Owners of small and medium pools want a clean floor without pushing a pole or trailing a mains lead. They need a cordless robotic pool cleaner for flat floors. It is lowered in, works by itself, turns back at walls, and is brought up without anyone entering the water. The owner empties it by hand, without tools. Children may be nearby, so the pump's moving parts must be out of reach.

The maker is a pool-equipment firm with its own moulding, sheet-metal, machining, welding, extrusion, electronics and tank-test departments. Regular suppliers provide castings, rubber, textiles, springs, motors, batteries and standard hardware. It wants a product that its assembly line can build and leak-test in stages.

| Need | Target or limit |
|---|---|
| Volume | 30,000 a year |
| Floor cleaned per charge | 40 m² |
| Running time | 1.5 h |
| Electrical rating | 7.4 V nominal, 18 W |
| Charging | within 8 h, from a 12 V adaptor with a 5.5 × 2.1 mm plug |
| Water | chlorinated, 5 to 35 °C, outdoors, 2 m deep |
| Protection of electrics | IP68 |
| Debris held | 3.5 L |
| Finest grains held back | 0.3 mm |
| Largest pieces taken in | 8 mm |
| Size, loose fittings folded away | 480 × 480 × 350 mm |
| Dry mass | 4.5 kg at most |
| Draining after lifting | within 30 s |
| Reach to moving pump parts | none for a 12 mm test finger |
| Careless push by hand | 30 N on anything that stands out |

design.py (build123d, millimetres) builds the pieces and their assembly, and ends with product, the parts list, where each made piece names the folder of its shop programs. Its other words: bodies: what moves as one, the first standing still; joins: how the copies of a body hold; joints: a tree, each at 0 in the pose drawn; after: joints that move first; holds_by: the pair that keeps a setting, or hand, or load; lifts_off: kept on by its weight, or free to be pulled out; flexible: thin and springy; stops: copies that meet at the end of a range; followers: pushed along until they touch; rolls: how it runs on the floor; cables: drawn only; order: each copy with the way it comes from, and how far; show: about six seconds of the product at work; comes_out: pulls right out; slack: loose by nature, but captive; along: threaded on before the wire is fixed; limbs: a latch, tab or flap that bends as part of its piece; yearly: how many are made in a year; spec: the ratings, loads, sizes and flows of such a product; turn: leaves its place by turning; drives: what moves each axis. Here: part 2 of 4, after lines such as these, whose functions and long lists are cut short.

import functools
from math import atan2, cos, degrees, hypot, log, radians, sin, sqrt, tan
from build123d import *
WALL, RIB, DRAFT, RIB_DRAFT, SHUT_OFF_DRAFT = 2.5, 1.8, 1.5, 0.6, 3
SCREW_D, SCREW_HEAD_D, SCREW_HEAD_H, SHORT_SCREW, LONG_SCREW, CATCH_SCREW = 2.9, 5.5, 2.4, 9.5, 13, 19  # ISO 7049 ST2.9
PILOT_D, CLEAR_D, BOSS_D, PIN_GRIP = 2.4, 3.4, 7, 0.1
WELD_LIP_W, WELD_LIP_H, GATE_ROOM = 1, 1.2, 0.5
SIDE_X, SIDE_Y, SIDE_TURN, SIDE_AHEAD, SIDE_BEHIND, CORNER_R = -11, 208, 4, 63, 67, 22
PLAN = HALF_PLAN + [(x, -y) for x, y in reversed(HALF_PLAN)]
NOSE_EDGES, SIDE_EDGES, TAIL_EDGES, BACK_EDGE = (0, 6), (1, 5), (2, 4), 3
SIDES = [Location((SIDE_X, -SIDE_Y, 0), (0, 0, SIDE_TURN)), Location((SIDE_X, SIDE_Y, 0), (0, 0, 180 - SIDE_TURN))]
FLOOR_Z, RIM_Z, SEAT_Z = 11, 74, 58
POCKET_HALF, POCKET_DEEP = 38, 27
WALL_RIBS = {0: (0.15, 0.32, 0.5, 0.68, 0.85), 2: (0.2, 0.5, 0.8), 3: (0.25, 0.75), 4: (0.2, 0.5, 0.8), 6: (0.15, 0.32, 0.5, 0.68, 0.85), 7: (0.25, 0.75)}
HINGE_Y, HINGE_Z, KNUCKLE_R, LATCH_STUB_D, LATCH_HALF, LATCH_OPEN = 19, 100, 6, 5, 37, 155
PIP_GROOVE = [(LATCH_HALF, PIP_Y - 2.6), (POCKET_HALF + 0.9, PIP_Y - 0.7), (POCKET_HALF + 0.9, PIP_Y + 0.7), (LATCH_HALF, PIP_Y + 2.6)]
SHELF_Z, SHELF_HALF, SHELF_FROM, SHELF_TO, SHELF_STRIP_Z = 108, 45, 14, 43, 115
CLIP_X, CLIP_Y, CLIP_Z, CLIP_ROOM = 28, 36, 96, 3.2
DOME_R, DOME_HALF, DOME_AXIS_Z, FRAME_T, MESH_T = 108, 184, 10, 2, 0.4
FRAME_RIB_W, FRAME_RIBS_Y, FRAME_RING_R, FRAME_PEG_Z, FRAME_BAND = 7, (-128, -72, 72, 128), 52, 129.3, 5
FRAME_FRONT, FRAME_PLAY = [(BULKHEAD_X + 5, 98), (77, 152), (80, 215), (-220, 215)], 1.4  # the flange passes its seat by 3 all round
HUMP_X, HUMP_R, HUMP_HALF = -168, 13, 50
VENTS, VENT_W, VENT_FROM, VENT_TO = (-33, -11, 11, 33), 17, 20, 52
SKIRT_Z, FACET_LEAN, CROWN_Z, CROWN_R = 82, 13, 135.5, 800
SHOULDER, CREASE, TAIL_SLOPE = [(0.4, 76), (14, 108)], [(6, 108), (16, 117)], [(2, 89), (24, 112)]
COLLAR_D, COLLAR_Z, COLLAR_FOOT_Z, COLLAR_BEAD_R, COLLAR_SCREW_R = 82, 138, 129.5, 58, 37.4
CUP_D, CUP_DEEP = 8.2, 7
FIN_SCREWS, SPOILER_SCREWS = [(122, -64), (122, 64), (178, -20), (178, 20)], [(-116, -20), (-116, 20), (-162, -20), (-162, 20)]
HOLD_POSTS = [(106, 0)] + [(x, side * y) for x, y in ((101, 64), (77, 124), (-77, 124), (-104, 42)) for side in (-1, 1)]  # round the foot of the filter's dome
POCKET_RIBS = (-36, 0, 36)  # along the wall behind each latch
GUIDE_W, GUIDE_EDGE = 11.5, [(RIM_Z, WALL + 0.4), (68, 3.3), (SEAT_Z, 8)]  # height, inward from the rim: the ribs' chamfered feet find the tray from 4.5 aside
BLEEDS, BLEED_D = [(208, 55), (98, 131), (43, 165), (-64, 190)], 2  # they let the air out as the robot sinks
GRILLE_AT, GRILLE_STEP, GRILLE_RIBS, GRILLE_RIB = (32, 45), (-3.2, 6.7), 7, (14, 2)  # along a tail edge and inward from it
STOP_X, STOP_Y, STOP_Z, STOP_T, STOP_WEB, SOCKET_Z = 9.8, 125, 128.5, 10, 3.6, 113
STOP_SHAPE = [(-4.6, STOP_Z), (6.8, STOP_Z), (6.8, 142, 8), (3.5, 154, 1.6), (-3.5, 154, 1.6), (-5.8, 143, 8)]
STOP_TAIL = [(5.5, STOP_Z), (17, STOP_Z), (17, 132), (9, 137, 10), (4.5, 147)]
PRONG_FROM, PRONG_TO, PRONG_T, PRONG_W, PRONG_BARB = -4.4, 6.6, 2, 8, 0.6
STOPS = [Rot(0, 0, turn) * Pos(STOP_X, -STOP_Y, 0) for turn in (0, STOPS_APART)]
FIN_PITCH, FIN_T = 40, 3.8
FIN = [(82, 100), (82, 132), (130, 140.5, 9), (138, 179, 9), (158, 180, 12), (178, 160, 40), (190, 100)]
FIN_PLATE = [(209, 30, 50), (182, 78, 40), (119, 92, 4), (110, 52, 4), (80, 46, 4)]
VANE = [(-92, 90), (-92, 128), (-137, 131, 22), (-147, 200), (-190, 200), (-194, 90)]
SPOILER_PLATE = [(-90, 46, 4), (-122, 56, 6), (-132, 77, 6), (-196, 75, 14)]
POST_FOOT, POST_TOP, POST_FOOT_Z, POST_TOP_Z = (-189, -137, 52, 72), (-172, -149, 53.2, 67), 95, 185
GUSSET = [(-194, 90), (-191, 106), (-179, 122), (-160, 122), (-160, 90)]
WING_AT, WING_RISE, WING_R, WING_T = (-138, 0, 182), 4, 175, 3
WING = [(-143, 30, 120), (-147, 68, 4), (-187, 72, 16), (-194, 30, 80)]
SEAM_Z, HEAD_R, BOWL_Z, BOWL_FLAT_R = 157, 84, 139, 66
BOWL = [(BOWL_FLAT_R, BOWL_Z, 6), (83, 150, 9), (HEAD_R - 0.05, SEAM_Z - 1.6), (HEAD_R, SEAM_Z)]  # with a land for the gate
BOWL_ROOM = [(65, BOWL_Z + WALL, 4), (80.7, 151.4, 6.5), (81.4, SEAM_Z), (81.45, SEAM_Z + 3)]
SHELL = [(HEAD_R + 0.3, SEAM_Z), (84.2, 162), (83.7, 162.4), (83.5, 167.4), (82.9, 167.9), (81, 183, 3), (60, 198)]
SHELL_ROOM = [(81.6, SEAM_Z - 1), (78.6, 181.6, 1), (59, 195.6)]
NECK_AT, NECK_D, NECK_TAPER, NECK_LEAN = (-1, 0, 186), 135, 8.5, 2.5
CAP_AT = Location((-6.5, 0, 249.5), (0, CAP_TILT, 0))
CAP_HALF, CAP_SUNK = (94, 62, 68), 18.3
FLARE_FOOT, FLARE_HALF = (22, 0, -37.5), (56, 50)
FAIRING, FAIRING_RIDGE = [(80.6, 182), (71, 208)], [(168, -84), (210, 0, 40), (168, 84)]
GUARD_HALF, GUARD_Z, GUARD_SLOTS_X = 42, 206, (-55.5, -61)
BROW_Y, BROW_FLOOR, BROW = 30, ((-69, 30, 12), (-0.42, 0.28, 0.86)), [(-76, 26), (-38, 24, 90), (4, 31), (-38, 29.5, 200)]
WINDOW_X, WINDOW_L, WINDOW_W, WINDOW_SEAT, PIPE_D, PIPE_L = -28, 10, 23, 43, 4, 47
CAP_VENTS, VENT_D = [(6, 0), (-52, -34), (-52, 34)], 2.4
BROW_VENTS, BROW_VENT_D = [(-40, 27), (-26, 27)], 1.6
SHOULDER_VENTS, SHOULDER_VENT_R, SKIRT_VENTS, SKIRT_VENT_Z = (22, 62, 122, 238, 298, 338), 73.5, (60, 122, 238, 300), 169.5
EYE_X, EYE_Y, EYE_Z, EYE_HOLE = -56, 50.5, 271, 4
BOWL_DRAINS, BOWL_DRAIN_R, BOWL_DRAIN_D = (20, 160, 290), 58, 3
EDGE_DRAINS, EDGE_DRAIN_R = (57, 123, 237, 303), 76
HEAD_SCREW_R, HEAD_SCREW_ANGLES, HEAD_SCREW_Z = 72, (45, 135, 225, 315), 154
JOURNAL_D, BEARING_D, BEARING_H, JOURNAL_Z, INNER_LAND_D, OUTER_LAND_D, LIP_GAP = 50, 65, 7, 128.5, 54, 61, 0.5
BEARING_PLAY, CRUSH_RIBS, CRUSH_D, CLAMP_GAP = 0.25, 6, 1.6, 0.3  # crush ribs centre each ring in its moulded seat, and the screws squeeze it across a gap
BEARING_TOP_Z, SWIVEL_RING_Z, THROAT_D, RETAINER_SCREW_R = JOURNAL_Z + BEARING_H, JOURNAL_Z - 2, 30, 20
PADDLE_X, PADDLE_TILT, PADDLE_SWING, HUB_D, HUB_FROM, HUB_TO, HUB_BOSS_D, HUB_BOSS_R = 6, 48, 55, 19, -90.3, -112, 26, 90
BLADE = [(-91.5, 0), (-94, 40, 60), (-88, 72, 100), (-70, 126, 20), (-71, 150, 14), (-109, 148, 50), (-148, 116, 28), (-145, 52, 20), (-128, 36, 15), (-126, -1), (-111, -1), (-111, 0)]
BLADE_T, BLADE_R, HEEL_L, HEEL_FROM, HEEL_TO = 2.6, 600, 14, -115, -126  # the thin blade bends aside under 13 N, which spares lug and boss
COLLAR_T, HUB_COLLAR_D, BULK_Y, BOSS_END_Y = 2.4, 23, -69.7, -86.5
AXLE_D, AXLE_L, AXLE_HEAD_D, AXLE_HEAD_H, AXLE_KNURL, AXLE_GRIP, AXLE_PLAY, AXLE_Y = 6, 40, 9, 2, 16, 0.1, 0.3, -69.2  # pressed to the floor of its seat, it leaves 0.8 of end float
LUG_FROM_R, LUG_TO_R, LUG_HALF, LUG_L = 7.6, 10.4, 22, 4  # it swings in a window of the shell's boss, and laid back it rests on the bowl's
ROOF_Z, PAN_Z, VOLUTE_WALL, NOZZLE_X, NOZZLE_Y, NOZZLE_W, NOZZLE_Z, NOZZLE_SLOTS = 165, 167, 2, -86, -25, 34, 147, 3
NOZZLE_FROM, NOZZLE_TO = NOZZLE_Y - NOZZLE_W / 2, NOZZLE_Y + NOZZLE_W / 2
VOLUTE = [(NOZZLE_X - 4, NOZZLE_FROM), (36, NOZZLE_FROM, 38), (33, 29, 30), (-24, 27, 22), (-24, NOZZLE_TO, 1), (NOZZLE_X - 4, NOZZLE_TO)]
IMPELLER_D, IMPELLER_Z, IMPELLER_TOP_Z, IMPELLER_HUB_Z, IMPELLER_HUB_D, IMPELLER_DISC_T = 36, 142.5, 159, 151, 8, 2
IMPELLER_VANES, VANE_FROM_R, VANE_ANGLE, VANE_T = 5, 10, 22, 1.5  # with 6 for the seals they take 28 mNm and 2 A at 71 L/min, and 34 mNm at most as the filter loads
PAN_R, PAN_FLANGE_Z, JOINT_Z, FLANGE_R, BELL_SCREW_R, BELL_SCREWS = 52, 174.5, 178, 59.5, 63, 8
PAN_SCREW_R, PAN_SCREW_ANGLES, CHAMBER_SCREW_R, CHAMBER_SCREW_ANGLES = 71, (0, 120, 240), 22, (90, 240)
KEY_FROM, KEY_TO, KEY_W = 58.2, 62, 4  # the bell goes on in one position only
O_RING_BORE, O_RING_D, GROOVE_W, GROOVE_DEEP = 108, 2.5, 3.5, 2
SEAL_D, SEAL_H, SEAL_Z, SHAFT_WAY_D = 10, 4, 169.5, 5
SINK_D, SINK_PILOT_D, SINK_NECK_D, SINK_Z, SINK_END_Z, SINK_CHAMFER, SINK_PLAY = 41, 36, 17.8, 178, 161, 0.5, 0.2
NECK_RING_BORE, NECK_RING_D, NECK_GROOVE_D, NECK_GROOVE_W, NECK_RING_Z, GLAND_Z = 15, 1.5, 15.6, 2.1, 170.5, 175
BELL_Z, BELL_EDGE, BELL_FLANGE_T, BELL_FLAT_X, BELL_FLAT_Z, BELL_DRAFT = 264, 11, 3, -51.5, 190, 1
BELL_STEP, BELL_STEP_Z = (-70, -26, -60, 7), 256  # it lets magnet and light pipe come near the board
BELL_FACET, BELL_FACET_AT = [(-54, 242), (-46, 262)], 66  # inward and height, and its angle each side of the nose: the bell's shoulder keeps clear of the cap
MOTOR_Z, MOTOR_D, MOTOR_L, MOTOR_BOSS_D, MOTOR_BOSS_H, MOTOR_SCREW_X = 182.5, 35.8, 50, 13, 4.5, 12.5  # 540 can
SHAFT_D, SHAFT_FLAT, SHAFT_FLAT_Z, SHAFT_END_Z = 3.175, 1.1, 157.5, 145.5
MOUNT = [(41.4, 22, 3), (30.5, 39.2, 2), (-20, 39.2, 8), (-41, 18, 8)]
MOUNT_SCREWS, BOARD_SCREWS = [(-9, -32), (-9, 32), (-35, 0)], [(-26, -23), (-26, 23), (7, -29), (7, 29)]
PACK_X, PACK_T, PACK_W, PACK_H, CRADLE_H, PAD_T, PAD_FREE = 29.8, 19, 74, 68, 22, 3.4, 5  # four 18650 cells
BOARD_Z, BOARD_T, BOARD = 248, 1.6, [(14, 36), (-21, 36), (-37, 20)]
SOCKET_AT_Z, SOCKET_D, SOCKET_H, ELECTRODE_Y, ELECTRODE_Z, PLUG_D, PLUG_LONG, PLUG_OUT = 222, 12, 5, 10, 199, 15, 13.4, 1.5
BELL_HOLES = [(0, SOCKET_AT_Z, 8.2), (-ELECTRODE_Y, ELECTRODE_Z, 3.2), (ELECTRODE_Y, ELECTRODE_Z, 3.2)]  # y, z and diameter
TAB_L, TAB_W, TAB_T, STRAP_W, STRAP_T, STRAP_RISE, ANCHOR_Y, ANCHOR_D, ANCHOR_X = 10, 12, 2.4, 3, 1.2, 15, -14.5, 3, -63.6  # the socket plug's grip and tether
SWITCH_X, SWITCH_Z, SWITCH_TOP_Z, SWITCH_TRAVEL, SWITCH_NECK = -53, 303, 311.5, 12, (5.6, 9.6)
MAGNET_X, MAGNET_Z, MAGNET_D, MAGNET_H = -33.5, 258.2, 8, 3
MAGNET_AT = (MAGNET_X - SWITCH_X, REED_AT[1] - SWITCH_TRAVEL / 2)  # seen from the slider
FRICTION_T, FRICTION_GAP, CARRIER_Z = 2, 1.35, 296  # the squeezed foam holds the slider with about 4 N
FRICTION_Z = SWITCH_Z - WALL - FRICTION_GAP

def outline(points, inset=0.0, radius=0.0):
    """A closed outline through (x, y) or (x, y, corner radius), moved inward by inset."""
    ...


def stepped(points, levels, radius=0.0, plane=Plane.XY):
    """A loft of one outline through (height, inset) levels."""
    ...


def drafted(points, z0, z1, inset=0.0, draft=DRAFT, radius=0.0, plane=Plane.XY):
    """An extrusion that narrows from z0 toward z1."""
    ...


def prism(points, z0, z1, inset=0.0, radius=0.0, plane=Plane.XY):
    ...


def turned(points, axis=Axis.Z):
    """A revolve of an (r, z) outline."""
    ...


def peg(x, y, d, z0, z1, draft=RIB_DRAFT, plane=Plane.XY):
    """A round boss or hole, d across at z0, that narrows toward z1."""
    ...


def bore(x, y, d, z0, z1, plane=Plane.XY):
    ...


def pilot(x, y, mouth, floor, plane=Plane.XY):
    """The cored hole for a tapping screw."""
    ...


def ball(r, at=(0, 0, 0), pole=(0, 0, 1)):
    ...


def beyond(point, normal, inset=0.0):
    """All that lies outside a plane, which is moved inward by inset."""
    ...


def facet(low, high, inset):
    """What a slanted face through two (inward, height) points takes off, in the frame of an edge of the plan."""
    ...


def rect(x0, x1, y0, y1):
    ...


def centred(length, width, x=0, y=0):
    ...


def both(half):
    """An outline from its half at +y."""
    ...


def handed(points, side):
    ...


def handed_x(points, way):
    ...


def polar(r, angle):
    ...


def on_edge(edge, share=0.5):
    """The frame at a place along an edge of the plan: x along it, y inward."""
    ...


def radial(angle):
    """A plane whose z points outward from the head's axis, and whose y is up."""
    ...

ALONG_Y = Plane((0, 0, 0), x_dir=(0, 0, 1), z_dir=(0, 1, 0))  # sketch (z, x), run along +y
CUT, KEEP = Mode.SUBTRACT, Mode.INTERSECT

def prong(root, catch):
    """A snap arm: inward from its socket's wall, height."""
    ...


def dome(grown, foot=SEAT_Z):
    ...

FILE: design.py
def dome_foot(top):
    share = sqrt(1 - ((SEAT_Z + FRAME_BAND - DOME_AXIS_Z) / DOME_R) ** 2)
    ends = [Wire([Edge.make_ellipse(DOME_R * share + (z - SEAT_Z) / 90, DOME_HALF * share + (z - SEAT_Z) / 90, Plane.XY.offset(z))]) for z in (SEAT_Z - 2, top + 1)]
    return Solid.make_loft(ends, ruled=True)


def hump(inset):
    r, half = HUMP_R - inset, HUMP_HALF - inset
    with BuildPart() as body:
        with BuildSketch(Plane.XY.offset(SEAT_Z - 2)), Locations((HUMP_X + r / 2, 0)):
            add(Face(outline([(-r / 2, -half), (r / 2, -half, r - 2), (r / 2, half, r - 2), (-r / 2, half)])))
        revolve(axis=Axis((HUMP_X, 0, SEAT_Z - 2), (0, 1, 0)))
        split(bisect_by=Plane.XY.offset(SEAT_Z))
    return body.part


def make_filter_frame():
    top = DOME_AXIS_Z + DOME_R + 6
    with BuildPart() as ribs:
        add([drafted(centred(240, FRAME_RIB_W + 1, 0, y), SEAT_Z - 1, top, draft=RIB_DRAFT) for y in FRAME_RIBS_Y])
        add([drafted(centred(240, FRAME_RIB_W + 1), SEAT_Z - 1, top, draft=RIB_DRAFT), drafted(centred(FRAME_RIB_W + 1, 360), SEAT_Z - 1, top, draft=RIB_DRAFT)])
        add(peg(0, 0, 2 * FRAME_RING_R + 8, SEAT_Z - 1, top))
        add(peg(0, 0, 2 * FRAME_RING_R - 8, top, SEAT_Z - 1), mode=CUT)
        add([Rot(0, 0, angle) * drafted(rect(0, FRAME_RING_R, -2.8, 2.8), SEAT_Z - 1, top, draft=RIB_DRAFT) for angle in (60, 180, 300)])
        add(prism(centred(240, 400), SEAT_Z - 1, top) - dome_foot(top))  # the band round the foot, to which the mesh is welded
        add(dome(FRAME_T), mode=KEEP)
    with BuildPart() as frame:
        add(prism(PLAN, SEAT_Z, SEAT_Z + FRAME_T, WALL + 0.4 + FRAME_PLAY, CORNER_R))
        add(prism(both(FRAME_FRONT), SEAT_Z, SEAT_Z + FRAME_T), mode=KEEP)
        add([side * prism(rect(-POCKET_HALF, POCKET_HALF, -20, POCKET_DEEP), SEAT_Z, top, -WALL - 0.2 - FRAME_PLAY) for side in SIDES], mode=CUT)
        add([on_edge(edge) * prism(rect(x - VENT_W / 2, x + VENT_W / 2, VENT_FROM, VENT_TO), SEAT_Z, top, radius=3) for edge in TAIL_EDGES for x in VENTS], mode=CUT)
        add(hump(0))
        add(hump(FRAME_T), mode=CUT)
        add(ribs.part)
        for y in FRAME_RIBS_Y[1:3]:  # pegs that the cover holds down
            add(peg(0, y, 6, 100, FRAME_PEG_Z))
            add(peg(0, y, 2.6, FRAME_PEG_Z, FRAME_PEG_Z - 17), mode=CUT)
        add(dome(0), mode=CUT)
    return frame.part


def make_filter_mesh():
    with BuildPart() as mesh:
        add(dome(0))
        add(dome(-MESH_T), mode=CUT)
    return mesh.part


def vent_mesh_outline():
    return [(*p, 4) for p in rect(VENTS[0] - VENT_W / 2 - 5, VENTS[-1] + VENT_W / 2 + 5, VENT_FROM - 5, VENT_TO + 5)]


def make_vent_mesh():
    with BuildPart() as mesh:
        add(prism(vent_mesh_outline(), 0, MESH_T))
    return mesh.part


# ---------------------------------------------------------------- cover
def crown_z(x, y):
    return CROWN_Z - CROWN_R + sqrt(CROWN_R**2 - x * x - y * y)


@functools.cache
def crown(grown):
    """All under the cover's spherical top, grown outward."""
    return ball(CROWN_R + grown, (0, 0, CROWN_Z - CROWN_R), (0, 1, 0)) & prism(centred(600, 600), 40, 200)


@functools.cache
def back_slope(grown):
    """The crown with the facets that fall away to the tail."""
    return crown(grown).cut(*[on_edge(edge) * facet(*TAIL_SLOPE, -grown) for edge in (*TAIL_EDGES, BACK_EDGE)])


def cups():
    """Pockets whose floors take the screws of the fin plate and the spoiler: x, y and the floor's height."""
    return [(x, y, round(crown_z(x, y)) - CUP_DEEP - 1) for x, y in FIN_SCREWS + SPOILER_SCREWS]


def sockets(grown):
    """For the prongs of the stops and of the hinge caps."""
    clips = [handed_x(rect(CLIP_X - CLIP_ROOM, CLIP_X, CLIP_Y - PRONG_W / 2, CLIP_Y + PRONG_W / 2), way) for way in (-1, 1)]
    return ([stop * drafted(rect(-PRONG_W / 2, PRONG_W / 2, PRONG_FROM, PRONG_TO), SOCKET_Z, 140, -grown, -RIB_DRAFT) for stop in STOPS]
            + [side * drafted(clip, CLIP_Z, SHELF_Z + 1, -grown, -RIB_DRAFT) for side in SIDES for clip in clips])


@functools.cache
def cover_body(inset):
    lean = inset + (SKIRT_Z - RIM_Z) * tan(radians(DRAFT))
    with BuildPart() as body:
        add(stepped(PLAN, [(RIM_Z, inset), (SKIRT_Z, lean), (140, lean + (140 - SKIRT_Z) * tan(radians(FACET_LEAN)))], CORNER_R))
        add(back_slope(-inset), mode=KEEP)
        add([on_edge(edge) * facet(*SHOULDER, inset) for edge in SIDE_EDGES], mode=CUT)
        add([on_edge(edge) * facet(*CREASE, inset) for edge in NOSE_EDGES], mode=CUT)
        for side in SIDES:
            add(side * drafted(rect(-POCKET_HALF, POCKET_HALF, -20, POCKET_DEEP), RIM_Z - 1, 140, -inset, -RIB_DRAFT), mode=CUT)
            add(side * drafted(rect(-SHELF_HALF, SHELF_HALF, -20, SHELF_TO), SHELF_Z - inset, 140, -inset, -DRAFT, 2), mode=CUT)
            add(side * drafted(rect(-SHELF_HALF + 2, SHELF_HALF - 2, HINGE_Y - 2.5, HINGE_Y + 2.5), HINGE_Z - 2.3 - inset, 140, -inset, -RIB_DRAFT), mode=CUT)
    return body.part


def collar_screws():
    return [polar(COLLAR_SCREW_R, angle) for angle in HEAD_SCREW_ANGLES]


def crush_ribs(r):
    rib = solid_of([(CRUSH_D / 4, COLLAR_FOOT_Z + 0.7), (CRUSH_D / 2 - 0.04, COLLAR_FOOT_Z + 2.2), (CRUSH_D / 2, BEARING_TOP_Z)])
    return [Pos(*polar(r, 360 / CRUSH_RIBS * (k + 0.5))) * rib for k in range(CRUSH_RIBS)]


def bearing_seat():
    """It takes the outer ring under a lip, which stands clear of the inner one and keeps grit out."""
    r, land, lip = BEARING_D / 2 + BEARING_PLAY, OUTER_LAND_D / 2, INNER_LAND_D / 2 + LIP_GAP
    seat = solid_of([(r + 0.5, COLLAR_FOOT_Z), (r + 0.06, COLLAR_FOOT_Z + 0.6), (r, BEARING_TOP_Z), (land, BEARING_TOP_Z), (land - 0.5, BEARING_TOP_Z + 0.5), (lip + 0.05, BEARING_TOP_Z + 0.5), (lip, COLLAR_Z)])
    return seat - crush_ribs((BEARING_D + CRUSH_D) / 2)


def make_cover():
    with BuildPart() as fittings:
        for x, y, floor in cups():
            add(peg(x, y, CUP_D + 4, floor - 2.2, 140, -RIB_DRAFT))
        add([drafted(centred(*size, x, y), SEAT_Z + FRAME_T, 140, draft=-RIB_DRAFT / 1.2) for x, y in HOLD_POSTS for size in ((10, 1.3), (1.3, 10))])  # they hold the filter down against the suction
        add(sockets(1.9))
        guide = drafted(rect(-0.7, 0.7, 0, GUIDE_W), SEAT_Z + FRAME_T, 125, draft=-RIB_DRAFT / 1.2)  # ribs that guide the cover into the tray and clamp the filter
        for edge, shares in WALL_RIBS.items():
            add([on_edge(edge, share) * guide for share in shares])
        add([side * Pos(x, POCKET_DEEP) * guide for side in SIDES for x in POCKET_RIBS])
        pockets = [side * stepped(rect(-POCKET_HALF, POCKET_HALF, -20, POCKET_DEEP), [(z, -inward) for z, inward in GUIDE_EDGE]) for side in SIDES]
        add(cover_body(WALL / 2).fuse(stepped(PLAN, GUIDE_EDGE, CORNER_R) - pockets), mode=KEEP)
    with BuildPart() as cover:
        add(cover_body(0))
        add(cover_body(WALL), mode=CUT)
        add(fittings.part)
        add(turned([(COLLAR_BEAD_R - 3, 132.4), (COLLAR_BEAD_R + 3, 132), (COLLAR_BEAD_R + 1, 134.6), (COLLAR_BEAD_R - 1, 134.6)]))
        add(peg(0, 0, COLLAR_D, COLLAR_Z, 133, -DRAFT))
        add(peg(0, 0, COLLAR_D - 2 * WALL, BEARING_TOP_Z, COLLAR_FOOT_Z, -DRAFT), mode=CUT)
        add(peg(0, 0, BEARING_D + 4.8, COLLAR_FOOT_Z, BEARING_TOP_Z, -RIB_DRAFT))
        add([peg(x, y, BOSS_D - 0.6, COLLAR_FOOT_Z, BEARING_TOP_Z, -RIB_DRAFT) for x, y in collar_screws()])
        add([pilot(x, y, COLLAR_FOOT_Z, COLLAR_Z - 1.4) for x, y in collar_screws()] + [bearing_seat()], mode=CUT)
        for stop in STOPS:  # a ridge runs from the collar to each stop's seat
            add(stop * drafted(rect(-STOP_T / 2 - 0.5, STOP_T / 2 + 0.5, -6, 20), STOP_Z, 122, draft=-20, radius=1) - crown(-1))
            add(stop * drafted(rect(-5, 5, 18, 64), 120, 140, draft=8) & crown(0.8) - crown(-1))
        for edge, way in zip(TAIL_EDGES, (-1, 1)):
            row = [centred(*GRILLE_RIB, way * (GRILLE_AT[0] + k * GRILLE_STEP[0]), GRILLE_AT[1] + k * GRILLE_STEP[1]) for k in range(GRILLE_RIBS)]
            add([on_edge(edge) * drafted(rib, 110, 130, draft=1, radius=0.8) & crown(0.8) - crown(-1) for rib in row])
        add([bore(x, side * y, BLEED_D, 95, 125) for x, y in BLEEDS for side in (-1, 1)], mode=CUT)
        add([side * drafted(handed_x(PIP_GROOVE, way), RIM_Z - 1, SHELF_Z + 1, draft=-RIB_DRAFT) for side in SIDES for way in (-1, 1)], mode=CUT)
        add(sockets(0.1), mode=CUT)
        for x, y, floor in cups():
            add([peg(x, y, CUP_D, floor, 140, -RIB_DRAFT), bore(x, y, CLEAR_D, floor - 3, floor + 1)], mode=CUT)
    return cover.part


def stop_core(foot=STOP_Z - 1):
    """The hollow between the prongs runs up into the stop."""
    middle, wide = (PRONG_FROM + PRONG_TO) / 2, PRONG_TO - PRONG_FROM - 2 * PRONG_T
    levels = [(foot, centred(5.8 + (STOP_Z - foot) / 40, wide - 0.2 + (STOP_Z - foot) / 40, 0, middle)), (142, centred(5.4, wide - 0.6, 0, middle)), (151.5, centred(5, 2.6))]
    return Solid.make_loft([Pos(0, 0, z) * outline(points) for z, points in levels], ruled=True)


def make_stop():
    with BuildPart() as stop:
        add(stepped(STOP_SHAPE, [(-STOP_T / 2, 1), (1 - STOP_T / 2, 0.08), (0, 0), (STOP_T / 2 - 1, 0.08), (STOP_T / 2, 1)], plane=Plane.YZ))
        add(prism(STOP_TAIL, -STOP_WEB / 2, STOP_WEB / 2, plane=Plane.YZ))
        for y, way in ((PRONG_FROM, 1), (PRONG_TO, -1)):
            add(prism([(y + way * u, z) for u, z in prong(STOP_Z, SOCKET_Z)], -PRONG_W / 2, PRONG_W / 2, plane=Plane.YZ))
        add(stop_core(), mode=CUT)
    return stop.part


def blade(profile, y, root_z):
    """An upright fin along x that thins toward its top."""
    return prism(profile, -y - 3, -y + 3, plane=Plane.XZ) & drafted(centred(600, FIN_T, 0, y), root_z, 210, draft=RIB_DRAFT)


def plate_bosses(screws):
    floors = {(x, y): z for x, y, z in cups()}
    bosses = [(peg(x, y, BOSS_D + 0.6, floors[x, y], 140, -RIB_DRAFT) & crown(1)) for x, y in screws]
    return bosses, [pilot(x, y, floors[x, y], floors[x, y] + CUP_DEEP + 1.3) for x, y in screws]


def make_fin_plate():
    bosses, pilots = plate_bosses(FIN_SCREWS)
    with BuildPart() as fins:
        add(drafted(both(FIN_PLATE), 100, 140, draft=1) & crown(WALL + 0.1))
        add([blade(FIN, y, 100) for y in (-FIN_PITCH, 0, FIN_PITCH)])
        add(crown(0.1), mode=CUT)
        add(bosses)
        add(pilots, mode=CUT)
    return fins.part


def wing_arch(grown):
    """All under the wing's top, grown outward."""
    axis = Plane(WING_AT, x_dir=(0, 1, 0), z_dir=(cos(radians(WING_RISE)), 0, -sin(radians(WING_RISE))))
    return bore(0, -WING_R, 2 * (WING_R + grown), -120, 120, axis)


def spoiler_post(side, inset):
    ends = [Pos(0, 0, z) * outline(handed(rect(*size), side), inset, 3.5) for size, z in ((POST_FOOT, POST_FOOT_Z), (POST_TOP, POST_TOP_Z))]
    return Solid.make_loft(ends, ruled=True)


def wing_pegs(grown):
    return [bore((POST_TOP[0] + POST_TOP[1]) / 2 + dx, side * (POST_TOP[2] + POST_TOP[3]) / 2, 3.6 + 2 * grown, 150, 190) & wing_arch(-1) - wing_arch(-WING_T - 2.8) for side in (-1, 1) for dx in (-6, 6)]


def make_spoiler():
    bosses, pilots = plate_bosses(SPOILER_SCREWS)
    with BuildPart() as spoiler:
        add(drafted(both(SPOILER_PLATE), 88, 140, draft=1) & back_slope(WALL + 0.1))
        add([blade(VANE, y, 90) for y in (-FIN_PITCH, 0, FIN_PITCH)])
        add([spoiler_post(side, 0) for side in (-1, 1)])
        add([blade(GUSSET, side * 65, 89) for side in (-1, 1)])
        add(wing_arch(-WING_T), mode=KEEP)
        add([spoiler_post(side, 2.2) & wing_arch(-WING_T - 2.2) for side in (-1, 1)], mode=CUT)
        add(back_slope(0.1), mode=CUT)
        add(bosses)
        add(pilots + wing_pegs(0.1), mode=CUT)
    return spoiler.part


def make_wing():
    with BuildPart() as wing:
        add(drafted(both(WING), 150, 200, draft=1))
        add(wing_arch(0), mode=KEEP)
        add(wing_arch(-WING_T), mode=CUT)
        add(wing_pegs(0))
    return wing.part


# ---------------------------------------------------------------- swivel
def make_swivel_ring():  # it clamps the bearing's outer ring in the collar
    r, out, land, top = BEARING_D / 2 + BEARING_PLAY, COLLAR_D / 2 + 1, OUTER_LAND_D / 2, COLLAR_FOOT_Z - CLAMP_GAP
    with BuildPart() as ring:
        add(turned([(land, SWIVEL_RING_Z), (out, SWIVEL_RING_Z), (out - 0.05, top), (r + 0.4, top), (r, JOURNAL_Z), (land + 0.05, JOURNAL_Z)]))
        with Locations((0, 0, top)), Locations(*collar_screws()):
            Hole(CLEAR_D / 2)
    return ring.part


def make_retainer():  # it clamps the inner ring on the journal
    low = JOURNAL_Z - WALL
    with BuildPart() as retainer:
        add(bore(0, 0, INNER_LAND_D, low, JOURNAL_Z))
        add(peg(0, 0, JOURNAL_D - 5.1, JOURNAL_Z, JOURNAL_Z + 1.5, 10) - bore(0, 0, JOURNAL_D - 8.4, JOURNAL_Z, JOURNAL_Z + 2))
        add([Rot(0, 0, angle) * prism(centred(12, BOSS_D + 1, RETAINER_SCREW_R), JOURNAL_Z, JOURNAL_Z + 2) for angle in HEAD_SCREW_ANGLES], mode=CUT)
        add(bore(0, 0, THROAT_D, low, JOURNAL_Z), mode=CUT)
        add([Rot(0, 0, angle) * prism(centred(THROAT_D + 2, 1.6), low, JOURNAL_Z) for angle in (0, 60, 120)])  # the inlet guard
        add([bore(*polar(RETAINER_SCREW_R, angle), CLEAR_D, low, JOURNAL_Z + 2) for angle in HEAD_SCREW_ANGLES], mode=CUT)
    return retainer.part


# ---------------------------------------------------------------- head
def solid_of(profile):
    return turned([(0, profile[0][1]), *profile, (0, profile[-1][1])])


def hub_boss():
    barrel = bore(SEAM_Z, PADDLE_X, HUB_BOSS_D, -70, -HUB_BOSS_R - 3, ALONG_Y)
    return barrel & solid_of([(HUB_BOSS_R - 0.4, SEAM_Z - 15), (HUB_BOSS_R, SEAM_Z), (HUB_BOSS_R - 0.4, SEAM_Z + 15)])


def hub_bore():
    """The hollow of the paddle's boss, and the axle's bearings in the walls at its ends."""
    between = stepped(rect(-20, 30, BOSS_END_Y, BULK_Y - 2.6), [(SEAM_Z - 14, 0.3), (SEAM_Z, 0), (SEAM_Z + 14, 0.3)])
    hollow = bore(SEAM_Z, PADDLE_X, HUB_BOSS_D - 4.4, -60, -HUB_BOSS_R, ALONG_Y) & between
    return hollow + bore(SEAM_Z, PADDLE_X, AXLE_D + AXLE_PLAY, -60, -HUB_BOSS_R - 5, ALONG_Y)


def sector(inner, outer, half, y0, y1):
    """A part of a ring about the y axis, half degrees to each side of z; it narrows from y0 toward y1."""
    wedge = prism([(0, 0), polar(3 * outer, -half), polar(3 * outer, half)], y0, y1, plane=ALONG_Y)
    return (peg(0, 0, 2 * outer, y0, y1, plane=ALONG_Y) - peg(0, 0, 2 * inner, y0, y1, -RIB_DRAFT, ALONG_Y)) & wedge


def limit_window():
    """It is open to the seam, so that the shell goes on over the lug."""
    half, front, back = LUG_HALF + PADDLE_SWING / 2 + 0.2, -HUB_BOSS_R - 1, BOSS_END_Y + 0.4
    arc = Rot(0, half - 90, 0) * sector(LUG_FROM_R - 0.4, LUG_TO_R + 0.35, half, front, back)
    return Pos(PADDLE_X, 0, SEAM_Z) * (arc + drafted(rect(-0.1, 6, -LUG_FROM_R - 0.5, 2.4 - LUG_FROM_R), front, back, draft=RIB_DRAFT, plane=ALONG_Y))


def hub_wall(toward):
    return drafted(rect(PADDLE_X - 14, PADDLE_X + 16, BULK_Y - 2, BULK_Y), SEAM_Z, toward, draft=-RIB_DRAFT)


def nozzle_notch(floor, mouth):
    return drafted(rect(-100, -60, NOZZLE_FROM, NOZZLE_TO), floor, mouth, -VOLUTE_WALL - 0.4, -SHUT_OFF_DRAFT)


def make_bowl():
    with BuildPart() as fittings:
        add([peg(*polar(HEAD_SCREW_R, angle), 10.6, SEAM_Z, BOWL_Z, -RIB_DRAFT) for angle in HEAD_SCREW_ANGLES])
        add(hub_wall(BOWL_Z))
        add([peg(*polar(PAN_SCREW_R, angle), 8, PAN_FLANGE_Z, BOWL_Z, -RIB_DRAFT) for angle in PAN_SCREW_ANGLES])
        add(solid_of([(BOWL_FLAT_R - 1, BOWL_Z + 1), (80, 150.5), (82, 180)]), mode=KEEP)
    with BuildPart() as bowl:
        add(solid_of(BOWL))
        add(peg(0, 0, 2 * HEAD_R - 2.8, SEAM_Z, SEAM_Z + 2, 2))  # the lip that centres the shell
        add(hub_boss() - beyond((0, 0, SEAM_Z), (0, 0, 1)))
        add(solid_of(BOWL_ROOM), mode=CUT)
        add(fittings.part)
        r, end = JOURNAL_D / 2 - BEARING_PLAY, JOURNAL_Z + CLAMP_GAP
        add(solid_of([(r - 0.5, end), (r - 0.06, end + 0.6), (r, BEARING_TOP_Z), (INNER_LAND_D / 2 - 0.05, BEARING_TOP_Z), (INNER_LAND_D / 2, BOWL_Z)]))
        add(crush_ribs((JOURNAL_D - CRUSH_D) / 2))
        add(peg(0, 0, JOURNAL_D - 4.8, end, BOWL_Z), mode=CUT)
        add(peg(0, 0, THROAT_D + 4, end, BOWL_Z, -RIB_DRAFT))
        for angle in HEAD_SCREW_ANGLES:
            add(peg(*polar(RETAINER_SCREW_R, angle), BOSS_D - 0.4, end, BOWL_Z, -RIB_DRAFT))
            add(pilot(*polar(RETAINER_SCREW_R, angle), end, BOWL_Z + 1.1), mode=CUT)
            add(peg(*polar(HEAD_SCREW_R, angle), 7.4, BOWL_Z - 1, HEAD_SCREW_Z), mode=CUT)
            add(bore(*polar(HEAD_SCREW_R, angle), CLEAR_D, HEAD_SCREW_Z, SEAM_Z), mode=CUT)
        for angle in PAN_SCREW_ANGLES:
            add([pilot(*polar(PAN_SCREW_R, angle), PAN_FLANGE_Z, PAN_FLANGE_Z - 9), peg(*polar(PAN_SCREW_R, angle), 4.6, BOWL_Z - 1, PAN_FLANGE_Z - 11)], mode=CUT)
        add(peg(0, 0, THROAT_D, BOWL_Z + WALL, JOURNAL_Z), mode=CUT)
        add([bore(*polar(BOWL_DRAIN_R, angle), BOWL_DRAIN_D, BOWL_Z, BOWL_Z + WALL) for angle in BOWL_DRAINS], mode=CUT)
        add([bore(*polar(EDGE_DRAIN_R, angle), BOWL_DRAIN_D, BOWL_Z, SEAM_Z - 4) for angle in EDGE_DRAINS], mode=CUT)
        add([hub_bore(), prism(centred(HUB_BOSS_D + 2, 20, PADDLE_X, -80), SEAM_Z, SEAM_Z + 3)], mode=CUT)
        add(nozzle_notch(NOZZLE_Z, SEAM_Z + 4), mode=CUT)
    return bowl.part


def cap_rim(inset=0.0):
    share = sqrt(1 - (CAP_SUNK / CAP_HALF[2]) ** 2)
    return CAP_HALF[0] * share - 1.25 * inset, CAP_HALF[1] * share - inset


@functools.cache
def flare(inset, over=0.0):
    """The shell's widening from the neck to the cap's rim, in the cap's frame; it may run on past the rim."""
    rim, foot, on = cap_rim(inset), (FLARE_HALF[0] - 1.25 * inset, FLARE_HALF[1] - inset), over / -FLARE_FOOT[2]
    top = Wire([Edge.make_ellipse(*(a + (a - b) * on for a, b in zip(rim, foot)))])
    return Solid.make_loft([Pos(*FLARE_FOOT) * Wire([Edge.make_ellipse(*foot)]), Pos(-FLARE_FOOT[0] * on, 0, over) * top], ruled=True)


@functools.cache
def shell_body(inset):
    """Skirt, shoulder and neck, with the fairing in front and the water sensor's guard behind."""
    share = inset / WALL
    profile = SHELL if not inset else SHELL_ROOM if share == 1 else [(r + WALL - inset, z + 1.4 * (1 - share) * (k in (1, 2))) for k, (r, z, *_) in enumerate(SHELL_ROOM)]
    cone = solid_of([(81.2 - inset, 178), (75.8 - inset, 215)])
    with BuildPart() as body:
        add(solid_of(profile))
        add(Location(NECK_AT, (0, -NECK_LEAN, 180)) * peg(0, 0, NECK_D - 2 * inset, 0, 115, NECK_TAPER))
        ramp = solid_of([(FAIRING[0][0] - 1.06 * inset, 178), *[(r - 1.06 * inset, z) for r, z in FAIRING]])
        add(ramp & prism(FAIRING_RIDGE, 30, 90, inset, plane=Plane((0, 0, 0), x_dir=(0, 0, 1), z_dir=(1, 0, 0))))
        add(cone & prism(both([(GUARD_Z + 0.5, 0.5), (GUARD_Z, GUARD_HALF), (176, GUARD_HALF + 0.8)]), 30, 90, inset, plane=Plane((0, 0, 0), x_dir=(0, 0, 1), z_dir=(-1, 0, 0))))
    return body.part


def skirt_vents():
    """They run along y, as the jaws of the mould draw."""
    return [bore(SKIRT_VENT_Z, x, VENT_D + 0.4, 0.88 * y, 1.1 * y, ALONG_Y) for x, y in (polar(HEAD_R - 1.5, angle) for angle in SKIRT_VENTS)]


def charge_hole(reach=70):
    return peg(0, SOCKET_AT_Z, PLUG_D + 0.5, 55, reach, -1, radial(180))


def anchor_hole():
    return bore(ANCHOR_Y, SOCKET_AT_Z, ANCHOR_D + 0.2, ANCHOR_X + 5, ANCHOR_X - 2, Plane.YZ)


def eye_holes():
    return [bore(EYE_Z - 1, EYE_X, EYE_HOLE, side * 30, side * (EYE_Y + 1), ALONG_Y) for side in (-1, 1)]


def eye_pockets():
    """They core out the eyes' bosses, and take the bridle's ends."""
    drop = [(EYE_Z + 12, EYE_X - 4.6), (EYE_Z + 12, EYE_X + 4.6), (EYE_Z - 2.4, EYE_X + 4.6, 5), (EYE_Z - 6.6, EYE_X, 1.5), (EYE_Z - 2.4, EYE_X - 4.6, 5)]
    return [drafted(drop, side * (EYE_Y + 1), side * 30, draft=1, plane=ALONG_Y) - CAP_AT * flare(0.2, 12) for side in (-1, 1)]


def guard_slots():
    return [drafted(centred(11, 3.4, GUARD_Z - 8.5, x), side * (GUARD_HALF - 4), side * (GUARD_HALF + 2), draft=-1, plane=ALONG_Y) for side in (-1, 1) for x in GUARD_SLOTS_X]


def eye_boss(side):
    drop = [(EYE_Z + 10, EYE_X - 6.5), (EYE_Z + 10, EYE_X + 6.5), (EYE_Z - 3, EYE_X + 6.5, 7), (EYE_Z - 9, EYE_X, 3), (EYE_Z - 3, EYE_X - 6.5, 7)]
    return drafted(drop, side * EYE_Y, side * 25, draft=-1, plane=ALONG_Y)

def make_shell():
    with BuildPart() as fittings:
        add([peg(*polar(HEAD_SCREW_R, angle), BOSS_D - 1, SEAM_Z, 195, -RIB_DRAFT) for angle in HEAD_SCREW_ANGLES])
        add([Rot(0, 0, angle) * drafted(rect(HEAD_SCREW_R + 2, 86, -0.7, 0.7), SEAM_Z + 3, 195, draft=-RIB_DRAFT) for angle in HEAD_SCREW_ANGLES])
        add(hub_wall(195))
        add(shell_body(WALL / 2), mode=KEEP)
    with BuildPart() as shell:
        add(shell_body(0))
        add(CAP_AT * beyond((0, 0, 0), (0, 0, 1)), mode=CUT)
        add(CAP_AT * flare(0))
        add([eye_boss(side) & (CAP_AT * prism(centred(300, 300), -40, 0)) for side in (-1, 1)])
        add(hub_boss() & beyond((0, 0, SEAM_Z), (0, 0, 1)))
        add(shell_body(WALL), mode=CUT)
        add(CAP_AT * flare(WALL, 2), mode=CUT)
        add(eye_pockets(), mode=CUT)
        add(peg(0, 0, 2 * HEAD_R - 2.3, SEAM_Z, SEAM_Z + 2.3, 2) - prism(centred(HUB_BOSS_D + 1, 30, PADDLE_X, -80), SEAM_Z, SEAM_Z + 3), mode=CUT)
        add(fittings.part)
        add([pilot(*polar(HEAD_SCREW_R, angle), SEAM_Z, SEAM_Z + 26) for angle in HEAD_SCREW_ANGLES], mode=CUT)
        add([bore(*polar(SHOULDER_VENT_R, angle), VENT_D + 0.4, 180, 192) for angle in SHOULDER_VENTS], mode=CUT)
        add([hub_bore(), limit_window(), charge_hole(), anchor_hole(), nozzle_notch(PAN_Z + 0.3, SEAM_Z - 1), bore(0, SKIRT_VENT_Z, VENT_D + 0.4, 77, 90, radial(0)), *skirt_vents(), *eye_holes(), *guard_slots()], mode=CUT)
    return shell.part


@functools.cache
def egg(inset):
    """The cap's ellipsoid above its rim, in the cap's frame."""
    sphere = Solid.make_sphere(1, Plane((0, 0, 0), x_dir=(0, 0, -1), z_dir=(1, 0, 0)))
    a, b, c = (half - inset for half in CAP_HALF)
    whole = sphere.transform_geometry(Matrix([[a, 0, 0, 0], [0, b, 0, 0], [0, 0, c, -CAP_SUNK], [0, 0, 0, 1]]))
    return whole & beyond((0, 0, 0), (0, 0, 1))


@functools.cache
def cap_body(inset):
    (x, y, z), (nx, ny, nz) = BROW_FLOOR
    with BuildPart() as body:
        add(egg(inset))
        if not inset:
            add([drafted(handed(BROW, side), 10, 60, -0.6, RIB_DRAFT) & egg(-1.4) for side in (-1, 1)])
        for side in (-1, 1):  # finger scoops
            add(beyond((x, side * y, z), (nx, side * ny, nz), inset) & beyond((0, side * BROW_Y, 35), (0, side, 0.12), inset), mode=CUT)
        add(CAP_AT.inverse() * drafted(centred(14, 26, SWITCH_X), SWITCH_Z - inset, SWITCH_Z + 9, -0.5 * inset, -35, 2), mode=CUT)
    return body.part


def switch_slot():
    return CAP_AT.inverse() * prism(centred(SWITCH_NECK[0] + 0.4, SWITCH_NECK[1] + SWITCH_TRAVEL, SWITCH_X), SWITCH_Z - 4, SWITCH_Z + 1)


def make_cap():
    oval = centred(WINDOW_L, WINDOW_W, WINDOW_X)
    with BuildPart() as ribs:  # they centre the cap in the shell for welding
        add([Rot(0, 0, angle) * drafted(rect(reach - 7, reach + 6, -0.7, 0.7), -3, 30, draft=-RIB_DRAFT) for angle, reach in ((35, 73), (90, 62), (180, 86), (270, 62), (325, 73))])
        add(egg(WALL / 2).fuse(flare(WALL + 0.2)), mode=KEEP)
    with BuildPart() as cap:
        add(cap_body(0))
        add(drafted(oval, 40, 55, -3, 8, 4.5) & egg(-1.3))
        add(cap_body(WALL), mode=CUT)
        add(drafted(oval, WINDOW_SEAT - 2, 55, -1.8, -DRAFT, 4.5) & egg(1))
        add(ribs.part)
        add([drafted(oval, WINDOW_SEAT, 55, -0.1, -DRAFT, 4.5), bore(WINDOW_X, 0, PIPE_D + 1.5, WINDOW_SEAT - 6, WINDOW_SEAT + 1)], mode=CUT)
        add([bore(x, y, VENT_D, 10, 55) for x, y in CAP_VENTS], mode=CUT)
        add([bore(x, side * y, BROW_VENT_D, 10, 55) for x, y in BROW_VENTS for side in (-1, 1)], mode=CUT)
        add(switch_slot(), mode=CUT)
        add(beyond((0.3 - cap_rim()[0], 0, 0), (-1, 0, 0)), mode=CUT)  # a land for the gate
    return cap.part


def make_window():
    with BuildPart() as window:
        add(drafted(centred(WINDOW_L, WINDOW_W - 2 * GATE_ROOM, WINDOW_X), WINDOW_SEAT, WINDOW_SEAT + 5, radius=4.5))
        add(beyond((WINDOW_X, 0, WINDOW_SEAT + 3), (-0.25, 0, 1)), mode=CUT)
        add(peg(WINDOW_X, 0, PIPE_D, WINDOW_SEAT, WINDOW_SEAT - PIPE_L))  # the light pipe ends 8 over the lamps
    return window.part


def make_slider():
    with BuildPart() as slider:
        add(drafted(centred(8.6, 10.6), SWITCH_Z, SWITCH_TOP_Z, draft=5, radius=1.4))
        add(drafted(centred(*SWITCH_NECK), SWITCH_Z, CARRIER_Z, draft=RIB_DRAFT))
        add(pilot(0, 0, CARRIER_Z, SWITCH_TOP_Z - 2), mode=CUT)
    return slider.part


def make_magnet_carrier():
    low, (x, y), (long, wide) = CARRIER_Z - 2, MAGNET_AT, SWITCH_NECK
    with BuildPart() as carrier:
        add(prism([(-6.5, 8.5, 2), (-6.5, -8.5, 2), (x - 2, y - 6.6, 6), (x + 8, y - 6.6, 6.5), (x + 6, y + 6, 7), (6.5, 8.5, 2)], low, CARRIER_Z))
        add(drafted(centred(long + 6, wide + 6), CARRIER_Z, FRICTION_Z, radius=2))
        add(drafted(centred(long, wide), FRICTION_Z, CARRIER_Z, -0.03, RIB_DRAFT), mode=CUT)  # the slider's neck keys it
        add(peg(x, y, MAGNET_D + 3.4, MAGNET_Z - 1, low, -RIB_DRAFT))
        add(peg(x, y, MAGNET_D + 0.15, MAGNET_Z, CARRIER_Z, -RIB_DRAFT), mode=CUT)  # the magnet drops onto a ledge
        add([bore(x, y, MAGNET_D - 3, MAGNET_Z - 1, MAGNET_Z), bore(0, 0, CLEAR_D, low, CARRIER_Z)], mode=CUT)
    return carrier.part


def friction_outline():
    return [(*p, 2) for p in centred(SWITCH_NECK[0] + 6.2, SWITCH_NECK[1] + 6.2)], [(*p, 0.5) for p in centred(SWITCH_NECK[0] + 0.2, SWITCH_NECK[1] + 0.2)]


def make_friction_pad():
    outer, hole = friction_outline()
    with BuildPart() as pad:
        add(prism(outer, 0, FRICTION_T))
        add(prism(hole, 0, FRICTION_T), mode=CUT)
    return pad.part


def make_charge_plug():  # its x points up
    r, seat, top = PLUG_D / 2, SOCKET_D / 2 - 0.2, PLUG_LONG + 2
    wall, pin = BELL_FLAT_X - PLUG_OUT - ANCHOR_X, ANCHOR_D / 2
    with BuildPart() as plug:
        with BuildSketch(Plane.XY.offset(PLUG_LONG)):  # the tether
            with BuildLine():
                Line((r, 0), (STRAP_RISE, 0))
                JernArc((STRAP_RISE, 0), (1, 0), -ANCHOR_Y / 2, -180)
                Line((STRAP_RISE, ANCHOR_Y), (0, ANCHOR_Y))
            trace(line_width=STRAP_W)
            with Locations((0, ANCHOR_Y)):
                Circle(pin + 1.5)
        extrude(amount=STRAP_T)
        add(turned([(seat + 0.5, 0), (r - 0.3, 0), (r, PLUG_LONG), (r + 2.5, PLUG_LONG), (r + 2.5, top, 0.8), (0, top), (0, PLUG_LONG), (seat - 0.15, PLUG_LONG), (seat, 0.6)]))
        add(drafted(centred(TAB_W, TAB_T + 0.4), top, top + TAB_L, radius=1))
        with Locations((0, ANCHOR_Y, 0)):  # its barb snaps into the shell
            add(solid_of([(pin - 0.6, wall - 7), (pin + 0.7, wall - 4.3), (pin + 0.7, wall - 3.9), (pin, wall - 3.9), (pin, PLUG_LONG)]))
    return plug.part


def blade_curve(grown):
    """All behind the paddle's middle surface, grown forward."""
    return bore(0, -BLADE_R, 2 * (BLADE_R + grown), -180, -30, ALONG_Y)


def paddle_bore():
    """The axle's seat, and four pockets round it."""
    floor = HUB_TO + 2
    pockets = peg(0, 0, HUB_D - 4, HUB_FROM, floor, plane=ALONG_Y) - peg(0, 0, AXLE_D + 4, HUB_FROM, floor, -RIB_DRAFT, ALONG_Y)
    ribs = [drafted(centred(*size), HUB_FROM, floor, draft=-RIB_DRAFT, plane=ALONG_Y) for size in ((HUB_D, 1.4), (1.4, HUB_D))]
    return [*(pockets - ribs).solids(), bore(0, 0, AXLE_D - AXLE_GRIP, HUB_FROM, AXLE_Y - AXLE_L, ALONG_Y), peg(0, 0, AXLE_D + 0.6, HUB_FROM, HUB_FROM - 0.8, 30, ALONG_Y)]


def axle_profile():
    r, head = AXLE_D / 2, AXLE_HEAD_D / 2
    return [(0, -AXLE_L), (r - 0.4, -AXLE_L), (r, 1 - AXLE_L), (r, -0.25), (r + 0.25, 0), (head, 0), (head, AXLE_HEAD_H - 0.5), (head - 0.5, AXLE_HEAD_H), (0, AXLE_HEAD_H)]


def make_paddle_axle():  # its tip is knurled
    with BuildPart() as axle:
        with BuildSketch(Plane.XZ):
            Polygon(*axle_profile(), align=None)
        revolve(axis=Axis.Z)
    return axle.part


def make_paddle():
    with BuildPart() as paddle:
        add(prism(BLADE, -30, 10, plane=Plane.YZ))
        add(blade_curve(BLADE_T / 2), mode=KEEP)
        add(blade_curve(-BLADE_T / 2), mode=CUT)
        add([bore(0, 0, HUB_D, HUB_FROM, HUB_TO, ALONG_Y), peg(0, 0, HUB_D, HUB_TO, HUB_TO - 0.6, 85, ALONG_Y)])
        add(bore(0, 0, HUB_COLLAR_D, HUB_FROM, HUB_FROM - COLLAR_T, ALONG_Y))
        add(Rot(0, PADDLE_TILT + LUG_HALF - 90, 0) * sector(LUG_FROM_R, LUG_TO_R, LUG_HALF, HUB_FROM, HUB_FROM + LUG_L))
        add(drafted(rect(HEEL_TO + 0.01, HEEL_FROM, -1, 1.8), 0, -HEEL_L, draft=RIB_DRAFT, plane=Plane.YZ))  # the heel
        for y in (HEEL_TO + 1.3, HEEL_FROM - 1.3):
            add(drafted(rect(y - 1.1, y + 1.1, 0, 20), 0, -HEEL_L, draft=RIB_DRAFT, plane=Plane.YZ) - beyond((-HEEL_L + 1, 0, 1.5), (-1, 0, 0.8)))
        add(paddle_bore(), mode=CUT)
    return paddle.part


# ---------------------------------------------------------------- pump
def chamber_room(top):
    """What the bowl and its notch leave free."""
    return solid_of(BOWL_ROOM[:-1] + [(81.3, top)]).fuse(prism(rect(-130, -60, NOZZLE_FROM - 5, NOZZLE_TO + 5), NOZZLE_Z, top))


def nozzle_mouth():
    return peg(0, 0, 1.6 - 2 * NOZZLE_X, BOWL_Z, PAN_Z + 3, SHUT_OFF_DRAFT + 0.5)


def chamber_screws():
    return [polar(CHAMBER_SCREW_R, angle) for angle in CHAMBER_SCREW_ANGLES]


def make_pump_chamber():
    floor = BOWL_Z + WALL
    with BuildPart() as chamber:
        add(drafted(VOLUTE, floor, PAN_Z, -VOLUTE_WALL, RIB_DRAFT))
        add(drafted(VOLUTE, floor - 1, ROOF_Z, 0, RIB_DRAFT), mode=CUT)
        for k in range(1, NOZZLE_SLOTS):  # vanes that straighten the jet and keep a finger out
            add(drafted(centred(28, 1.3, NOZZLE_X + 12, NOZZLE_FROM + NOZZLE_W * k / NOZZLE_SLOTS), floor, ROOF_Z + 1, draft=-RIB_DRAFT))
        add(chamber_room(PAN_Z + 3), mode=KEEP)
        add(nozzle_mouth(), mode=KEEP)
        add([bore(0, 0, SINK_NECK_D + 0.3, ROOF_Z - 1, PAN_Z + 1)] + [bore(x, y, CLEAR_D, ROOF_Z - 1, PAN_Z + 1) for x, y in chamber_screws()], mode=CUT)
    return chamber.part


def make_impeller():
    back = IMPELLER_HUB_Z + IMPELLER_DISC_T
    spiral = [polar(r, degrees(log(r / VANE_FROM_R) / tan(radians(VANE_ANGLE)))) for r in (VANE_FROM_R, 13, (IMPELLER_D - VANE_T) / 2 - 0.1)]  # swept back from the clockwise turn
    with BuildPart() as impeller:
        with BuildSketch(Plane.XY.offset(IMPELLER_HUB_Z)):
            with PolarLocations(0, IMPELLER_VANES):
                SlotArc(Wire([Edge.make_three_point_arc(*spiral)]), VANE_T)
        extrude(amount=IMPELLER_Z - IMPELLER_HUB_Z, taper=RIB_DRAFT)
        add(peg(0, 0, IMPELLER_D, back, IMPELLER_HUB_Z))
        add(peg(0, 0, IMPELLER_HUB_D, back, IMPELLER_TOP_Z, DRAFT))
        seat = bore(0, 0, SHAFT_D - 0.03, IMPELLER_HUB_Z, IMPELLER_TOP_Z) - prism(rect(SHAFT_FLAT - 0.01, 3, -3, 3), IMPELLER_HUB_Z, SHAFT_FLAT_Z - 0.5)  # a push fit, without draft
        add([seat, peg(0, 0, SHAFT_D + 0.4, IMPELLER_TOP_Z, IMPELLER_TOP_Z - 0.5, 30)], mode=CUT)
    return impeller.part


def bell_screws():
    return [polar(BELL_SCREW_R, 360 / BELL_SCREWS * (k + 0.5)) for k in range(BELL_SCREWS)]


def lug(x, y, d, z0, z1):
    """An ear from the flange out to a screw."""
    return Rot(0, 0, degrees(atan2(y, x))) * drafted([(55, -d / 2 - 1.5), (hypot(x, y) + d / 2, -d / 2, d / 2 - 0.5), (hypot(x, y) + d / 2, d / 2, d / 2 - 0.5), (55, d / 2 + 1.5)], z0, z1)


def make_motor_pan():
    floor, seat, groove = PAN_Z + WALL, MOTOR_Z - WALL, O_RING_BORE / 2 + O_RING_D / 2
    with BuildPart() as pan:
        add(turned([(0, PAN_Z), (PAN_R - 0.2, PAN_Z, 1), (PAN_R, PAN_FLANGE_Z), (FLANGE_R - 0.1, PAN_FLANGE_Z), (FLANGE_R, JOINT_Z), (PAN_R, JOINT_Z), (PAN_R - 0.05, JOINT_Z + 2.4),
                    (PAN_R - 0.7, JOINT_Z + 3), (PAN_R - 2.3, JOINT_Z + 3), (PAN_R - 2.6, floor, 1), (0, floor)]))
        for x, y in bell_screws():
            add([lug(x, y, BOSS_D + 1, JOINT_Z, PAN_FLANGE_Z), peg(x, y, BOSS_D, PAN_FLANGE_Z, PAN_Z + 1)])
            add(pilot(x, y, JOINT_Z, PAN_Z + 2.6), mode=CUT)
        for x, y in (polar(PAN_SCREW_R, angle) for angle in PAN_SCREW_ANGLES):
            add(lug(x, y, BOSS_D + 2, JOINT_Z, PAN_FLANGE_Z))
            add(bore(x, y, CLEAR_D, PAN_FLANGE_Z, JOINT_Z), mode=CUT)
        add(bore(0, 0, 2 * groove + GROOVE_W, JOINT_Z - GROOVE_DEEP, JOINT_Z) - bore(0, 0, 2 * groove - GROOVE_W, JOINT_Z - GROOVE_DEEP, JOINT_Z), mode=CUT)
        add(drafted(rect(KEY_FROM, KEY_TO, -KEY_W / 2, KEY_W / 2), JOINT_Z, JOINT_Z + BELL_FLANGE_T))
        add(peg(0, 0, SINK_D - 2.6, floor, SINK_Z) - peg(0, 0, SINK_D - 6.6, SINK_Z, floor))  # the motor's flange stands on this ring
        for way in (-1, 1):  # ribs beside the motor's screws keep the flange from turning
            add([drafted(centred(7.5, RIB, way * (MOTOR_SCREW_X + 1.2), side * (SCREW_HEAD_D / 2 + 1.1)), floor, SINK_Z, draft=RIB_DRAFT) for side in (-1, 1)])
        r = (SINK_NECK_D + SINK_PLAY) / 2
        add(peg(0, 0, 2 * r + 4.6, floor, GLAND_Z))
        add(solid_of([(r - 0.04, PAN_Z), (r + 0.04, GLAND_Z - 1.5), (r + 0.6, GLAND_Z)]), mode=CUT)
        add([peg(x, y, BOSS_D, floor, SINK_Z - 1) for x, y in chamber_screws()])
        add([pilot(x, y, PAN_Z, SINK_Z - 2.8) for x, y in chamber_screws()], mode=CUT)
        add([peg(x, y, BOSS_D, seat, floor, -RIB_DRAFT) for x, y in MOUNT_SCREWS])
        add([pilot(x, y, seat, floor + 1) for x, y in MOUNT_SCREWS], mode=CUT)
        add([drafted(centred(20, RIB, PACK_X - 2, y), seat, floor, draft=-RIB_DRAFT) for y in (-22, 22)])  # they carry the pack's end of the mount
    return pan.part


def make_motor_flange():
    out, pilot_r, neck, groove, c = SINK_D / 2, SINK_PILOT_D / 2, SINK_NECK_D / 2, NECK_GROOVE_D / 2, SINK_CHAMFER
    step, low, high = MOTOR_Z - WALL, NECK_RING_Z - NECK_GROOVE_W / 2, NECK_RING_Z + NECK_GROOVE_W / 2
    boss, boss_z, seat = MOTOR_BOSS_D / 2 + 0.05, MOTOR_Z - MOTOR_BOSS_H - 0.3, SEAL_D / 2 - 0.05
    with BuildPart() as flange:
        with BuildSketch(Plane.XZ):
            Polygon((SHAFT_WAY_D / 2, SINK_END_Z), (neck - c, SINK_END_Z), (neck, SINK_END_Z + 3 * c), (neck, low), (groove, low), (groove, high), (neck, high), (neck, SINK_Z),
                    (out, SINK_Z), (out, step), (pilot_r, step), (pilot_r, MOTOR_Z - c), (pilot_r - c, MOTOR_Z), (boss + c, MOTOR_Z), (boss, MOTOR_Z - c), (boss, boss_z),
                    (seat + c, boss_z), (seat, boss_z - 2 * c), (seat, SEAL_Z), (SHAFT_WAY_D / 2, SEAL_Z), align=None)
        revolve(axis=Axis.Z)
        with Locations((-MOTOR_SCREW_X, 0, 0), (MOTOR_SCREW_X, 0, 0)):
            add(bore(0, 0, CLEAR_D, SINK_Z, MOTOR_Z), mode=CUT)
    return flange.part


def make_motor_mount():
    low, top = MOTOR_Z - WALL, MOTOR_Z + CRADLE_H
    with BuildPart() as mount:
        add(prism(both(MOUNT), low, MOTOR_Z))
        add([bore(0, 0, SINK_PILOT_D + 0.4, low, MOTOR_Z), peg(0, 0, SINK_PILOT_D + 1.4, low, low + 0.6, 45)], mode=CUT)  # it goes over the motor, and holds its flange down
        back, front = PACK_X - PACK_T / 2 - 0.1, PACK_X + PACK_T / 2 + 0.1
        for side in (-1, 1):  # the pack's cradle
            add(drafted(handed([(back - 2, 12), (back, 12), (back, PACK_W / 2 + 0.1), (PACK_X + 1, PACK_W / 2 + 0.1), (PACK_X - 0.6, PACK_W / 2 + 2), (back - 2, PACK_W / 2 + 2)], side), MOTOR_Z, top, draft=RIB_DRAFT))
        add(drafted(rect(front, front + 1.9, -19, 19), MOTOR_Z, top, draft=RIB_DRAFT))
        for x, y in BOARD_SCREWS:
            add(stepped_post(x, y))
            add([peg(x, y, 6.6, low, BOARD_Z - 11, 1.1), pilot(x, y, BOARD_Z, BOARD_Z - 9.2)], mode=CUT)
        add([bore(x, y, CLEAR_D, low, MOTOR_Z) for x, y in MOUNT_SCREWS], mode=CUT)
    return mount.part


def stepped_post(x, y):
    return peg(x, y, 10, MOTOR_Z, BOARD_Z, 1.1)


BELL_WALL = Location((BELL_FLAT_X, 0, BELL_FLAT_Z), (0, RIB_DRAFT, 0))  # the bell's flat back, which carries socket and electrodes


def on_bell(y, z, out=0.0):
    """A frame on the bell's flat whose z points out of it."""
    return BELL_WALL * Location((-out, y, z - BELL_FLAT_Z), (0, -90, 0))


@functools.cache
def bell_body(inset):
    r, slope = PAN_R + 0.3 + WALL - inset, tan(radians(BELL_DRAFT))
    edge = BELL_Z - BELL_EDGE - 0.4 * inset
    high = r - (edge - JOINT_Z) * slope
    with BuildPart() as body:
        add(solid_of([(r, JOINT_Z), (high, edge, 6 - inset), (high - BELL_EDGE + 0.6 * inset, BELL_Z - inset, 6 - inset)]))
        add(BELL_WALL * prism(rect(-20, inset, -40, 40), -inset, 100), mode=CUT)
        add(drafted(rect(*BELL_STEP), BELL_STEP_Z - inset, BELL_Z + 1, -inset, -DRAFT, 2), mode=CUT)
        add([Rot(0, 0, 90 + side * BELL_FACET_AT) * facet(*BELL_FACET, inset) for side in (-1, 1)], mode=CUT)
    return body.part


def bell_holes():
    return [bore(y, z, d, BELL_FLAT_X - 1, BELL_FLAT_X + WALL + 1, Plane.YZ) for y, z, d in BELL_HOLES]


def make_bell():
    with BuildPart() as bell:
        add(bell_body(0))
        add(peg(0, 0, 2 * FLANGE_R, JOINT_Z, JOINT_Z + BELL_FLANGE_T, DRAFT))
        add([lug(x, y, BOSS_D + 1, JOINT_Z, JOINT_Z + BELL_FLANGE_T) for x, y in bell_screws()])
        add(bell_body(WALL), mode=CUT)
        add(prism(rect(KEY_FROM, KEY_TO, -KEY_W / 2, KEY_W / 2), JOINT_Z, JOINT_Z + BELL_FLANGE_T, -0.2), mode=CUT)
        add([drafted(centred(15, 1.6, PACK_X, y), MOTOR_Z + PACK_H + PAD_T, BELL_Z, draft=-RIB_DRAFT) & bell_body(1) for y in (-18, -6, 6, 18)])  # they press the pack down
        add([bore(x, y, CLEAR_D, JOINT_Z, JOINT_Z + BELL_FLANGE_T) for x, y in bell_screws()] + bell_holes(), mode=CUT)
    return bell.part


def pad_outline():
    return [(*p, 3) for p in centred(PACK_T - 3, 48)]


def make_pack_pad():
    with BuildPart() as pad:
        add(prism(pad_outline(), 0, PAD_FREE))
    return pad.part
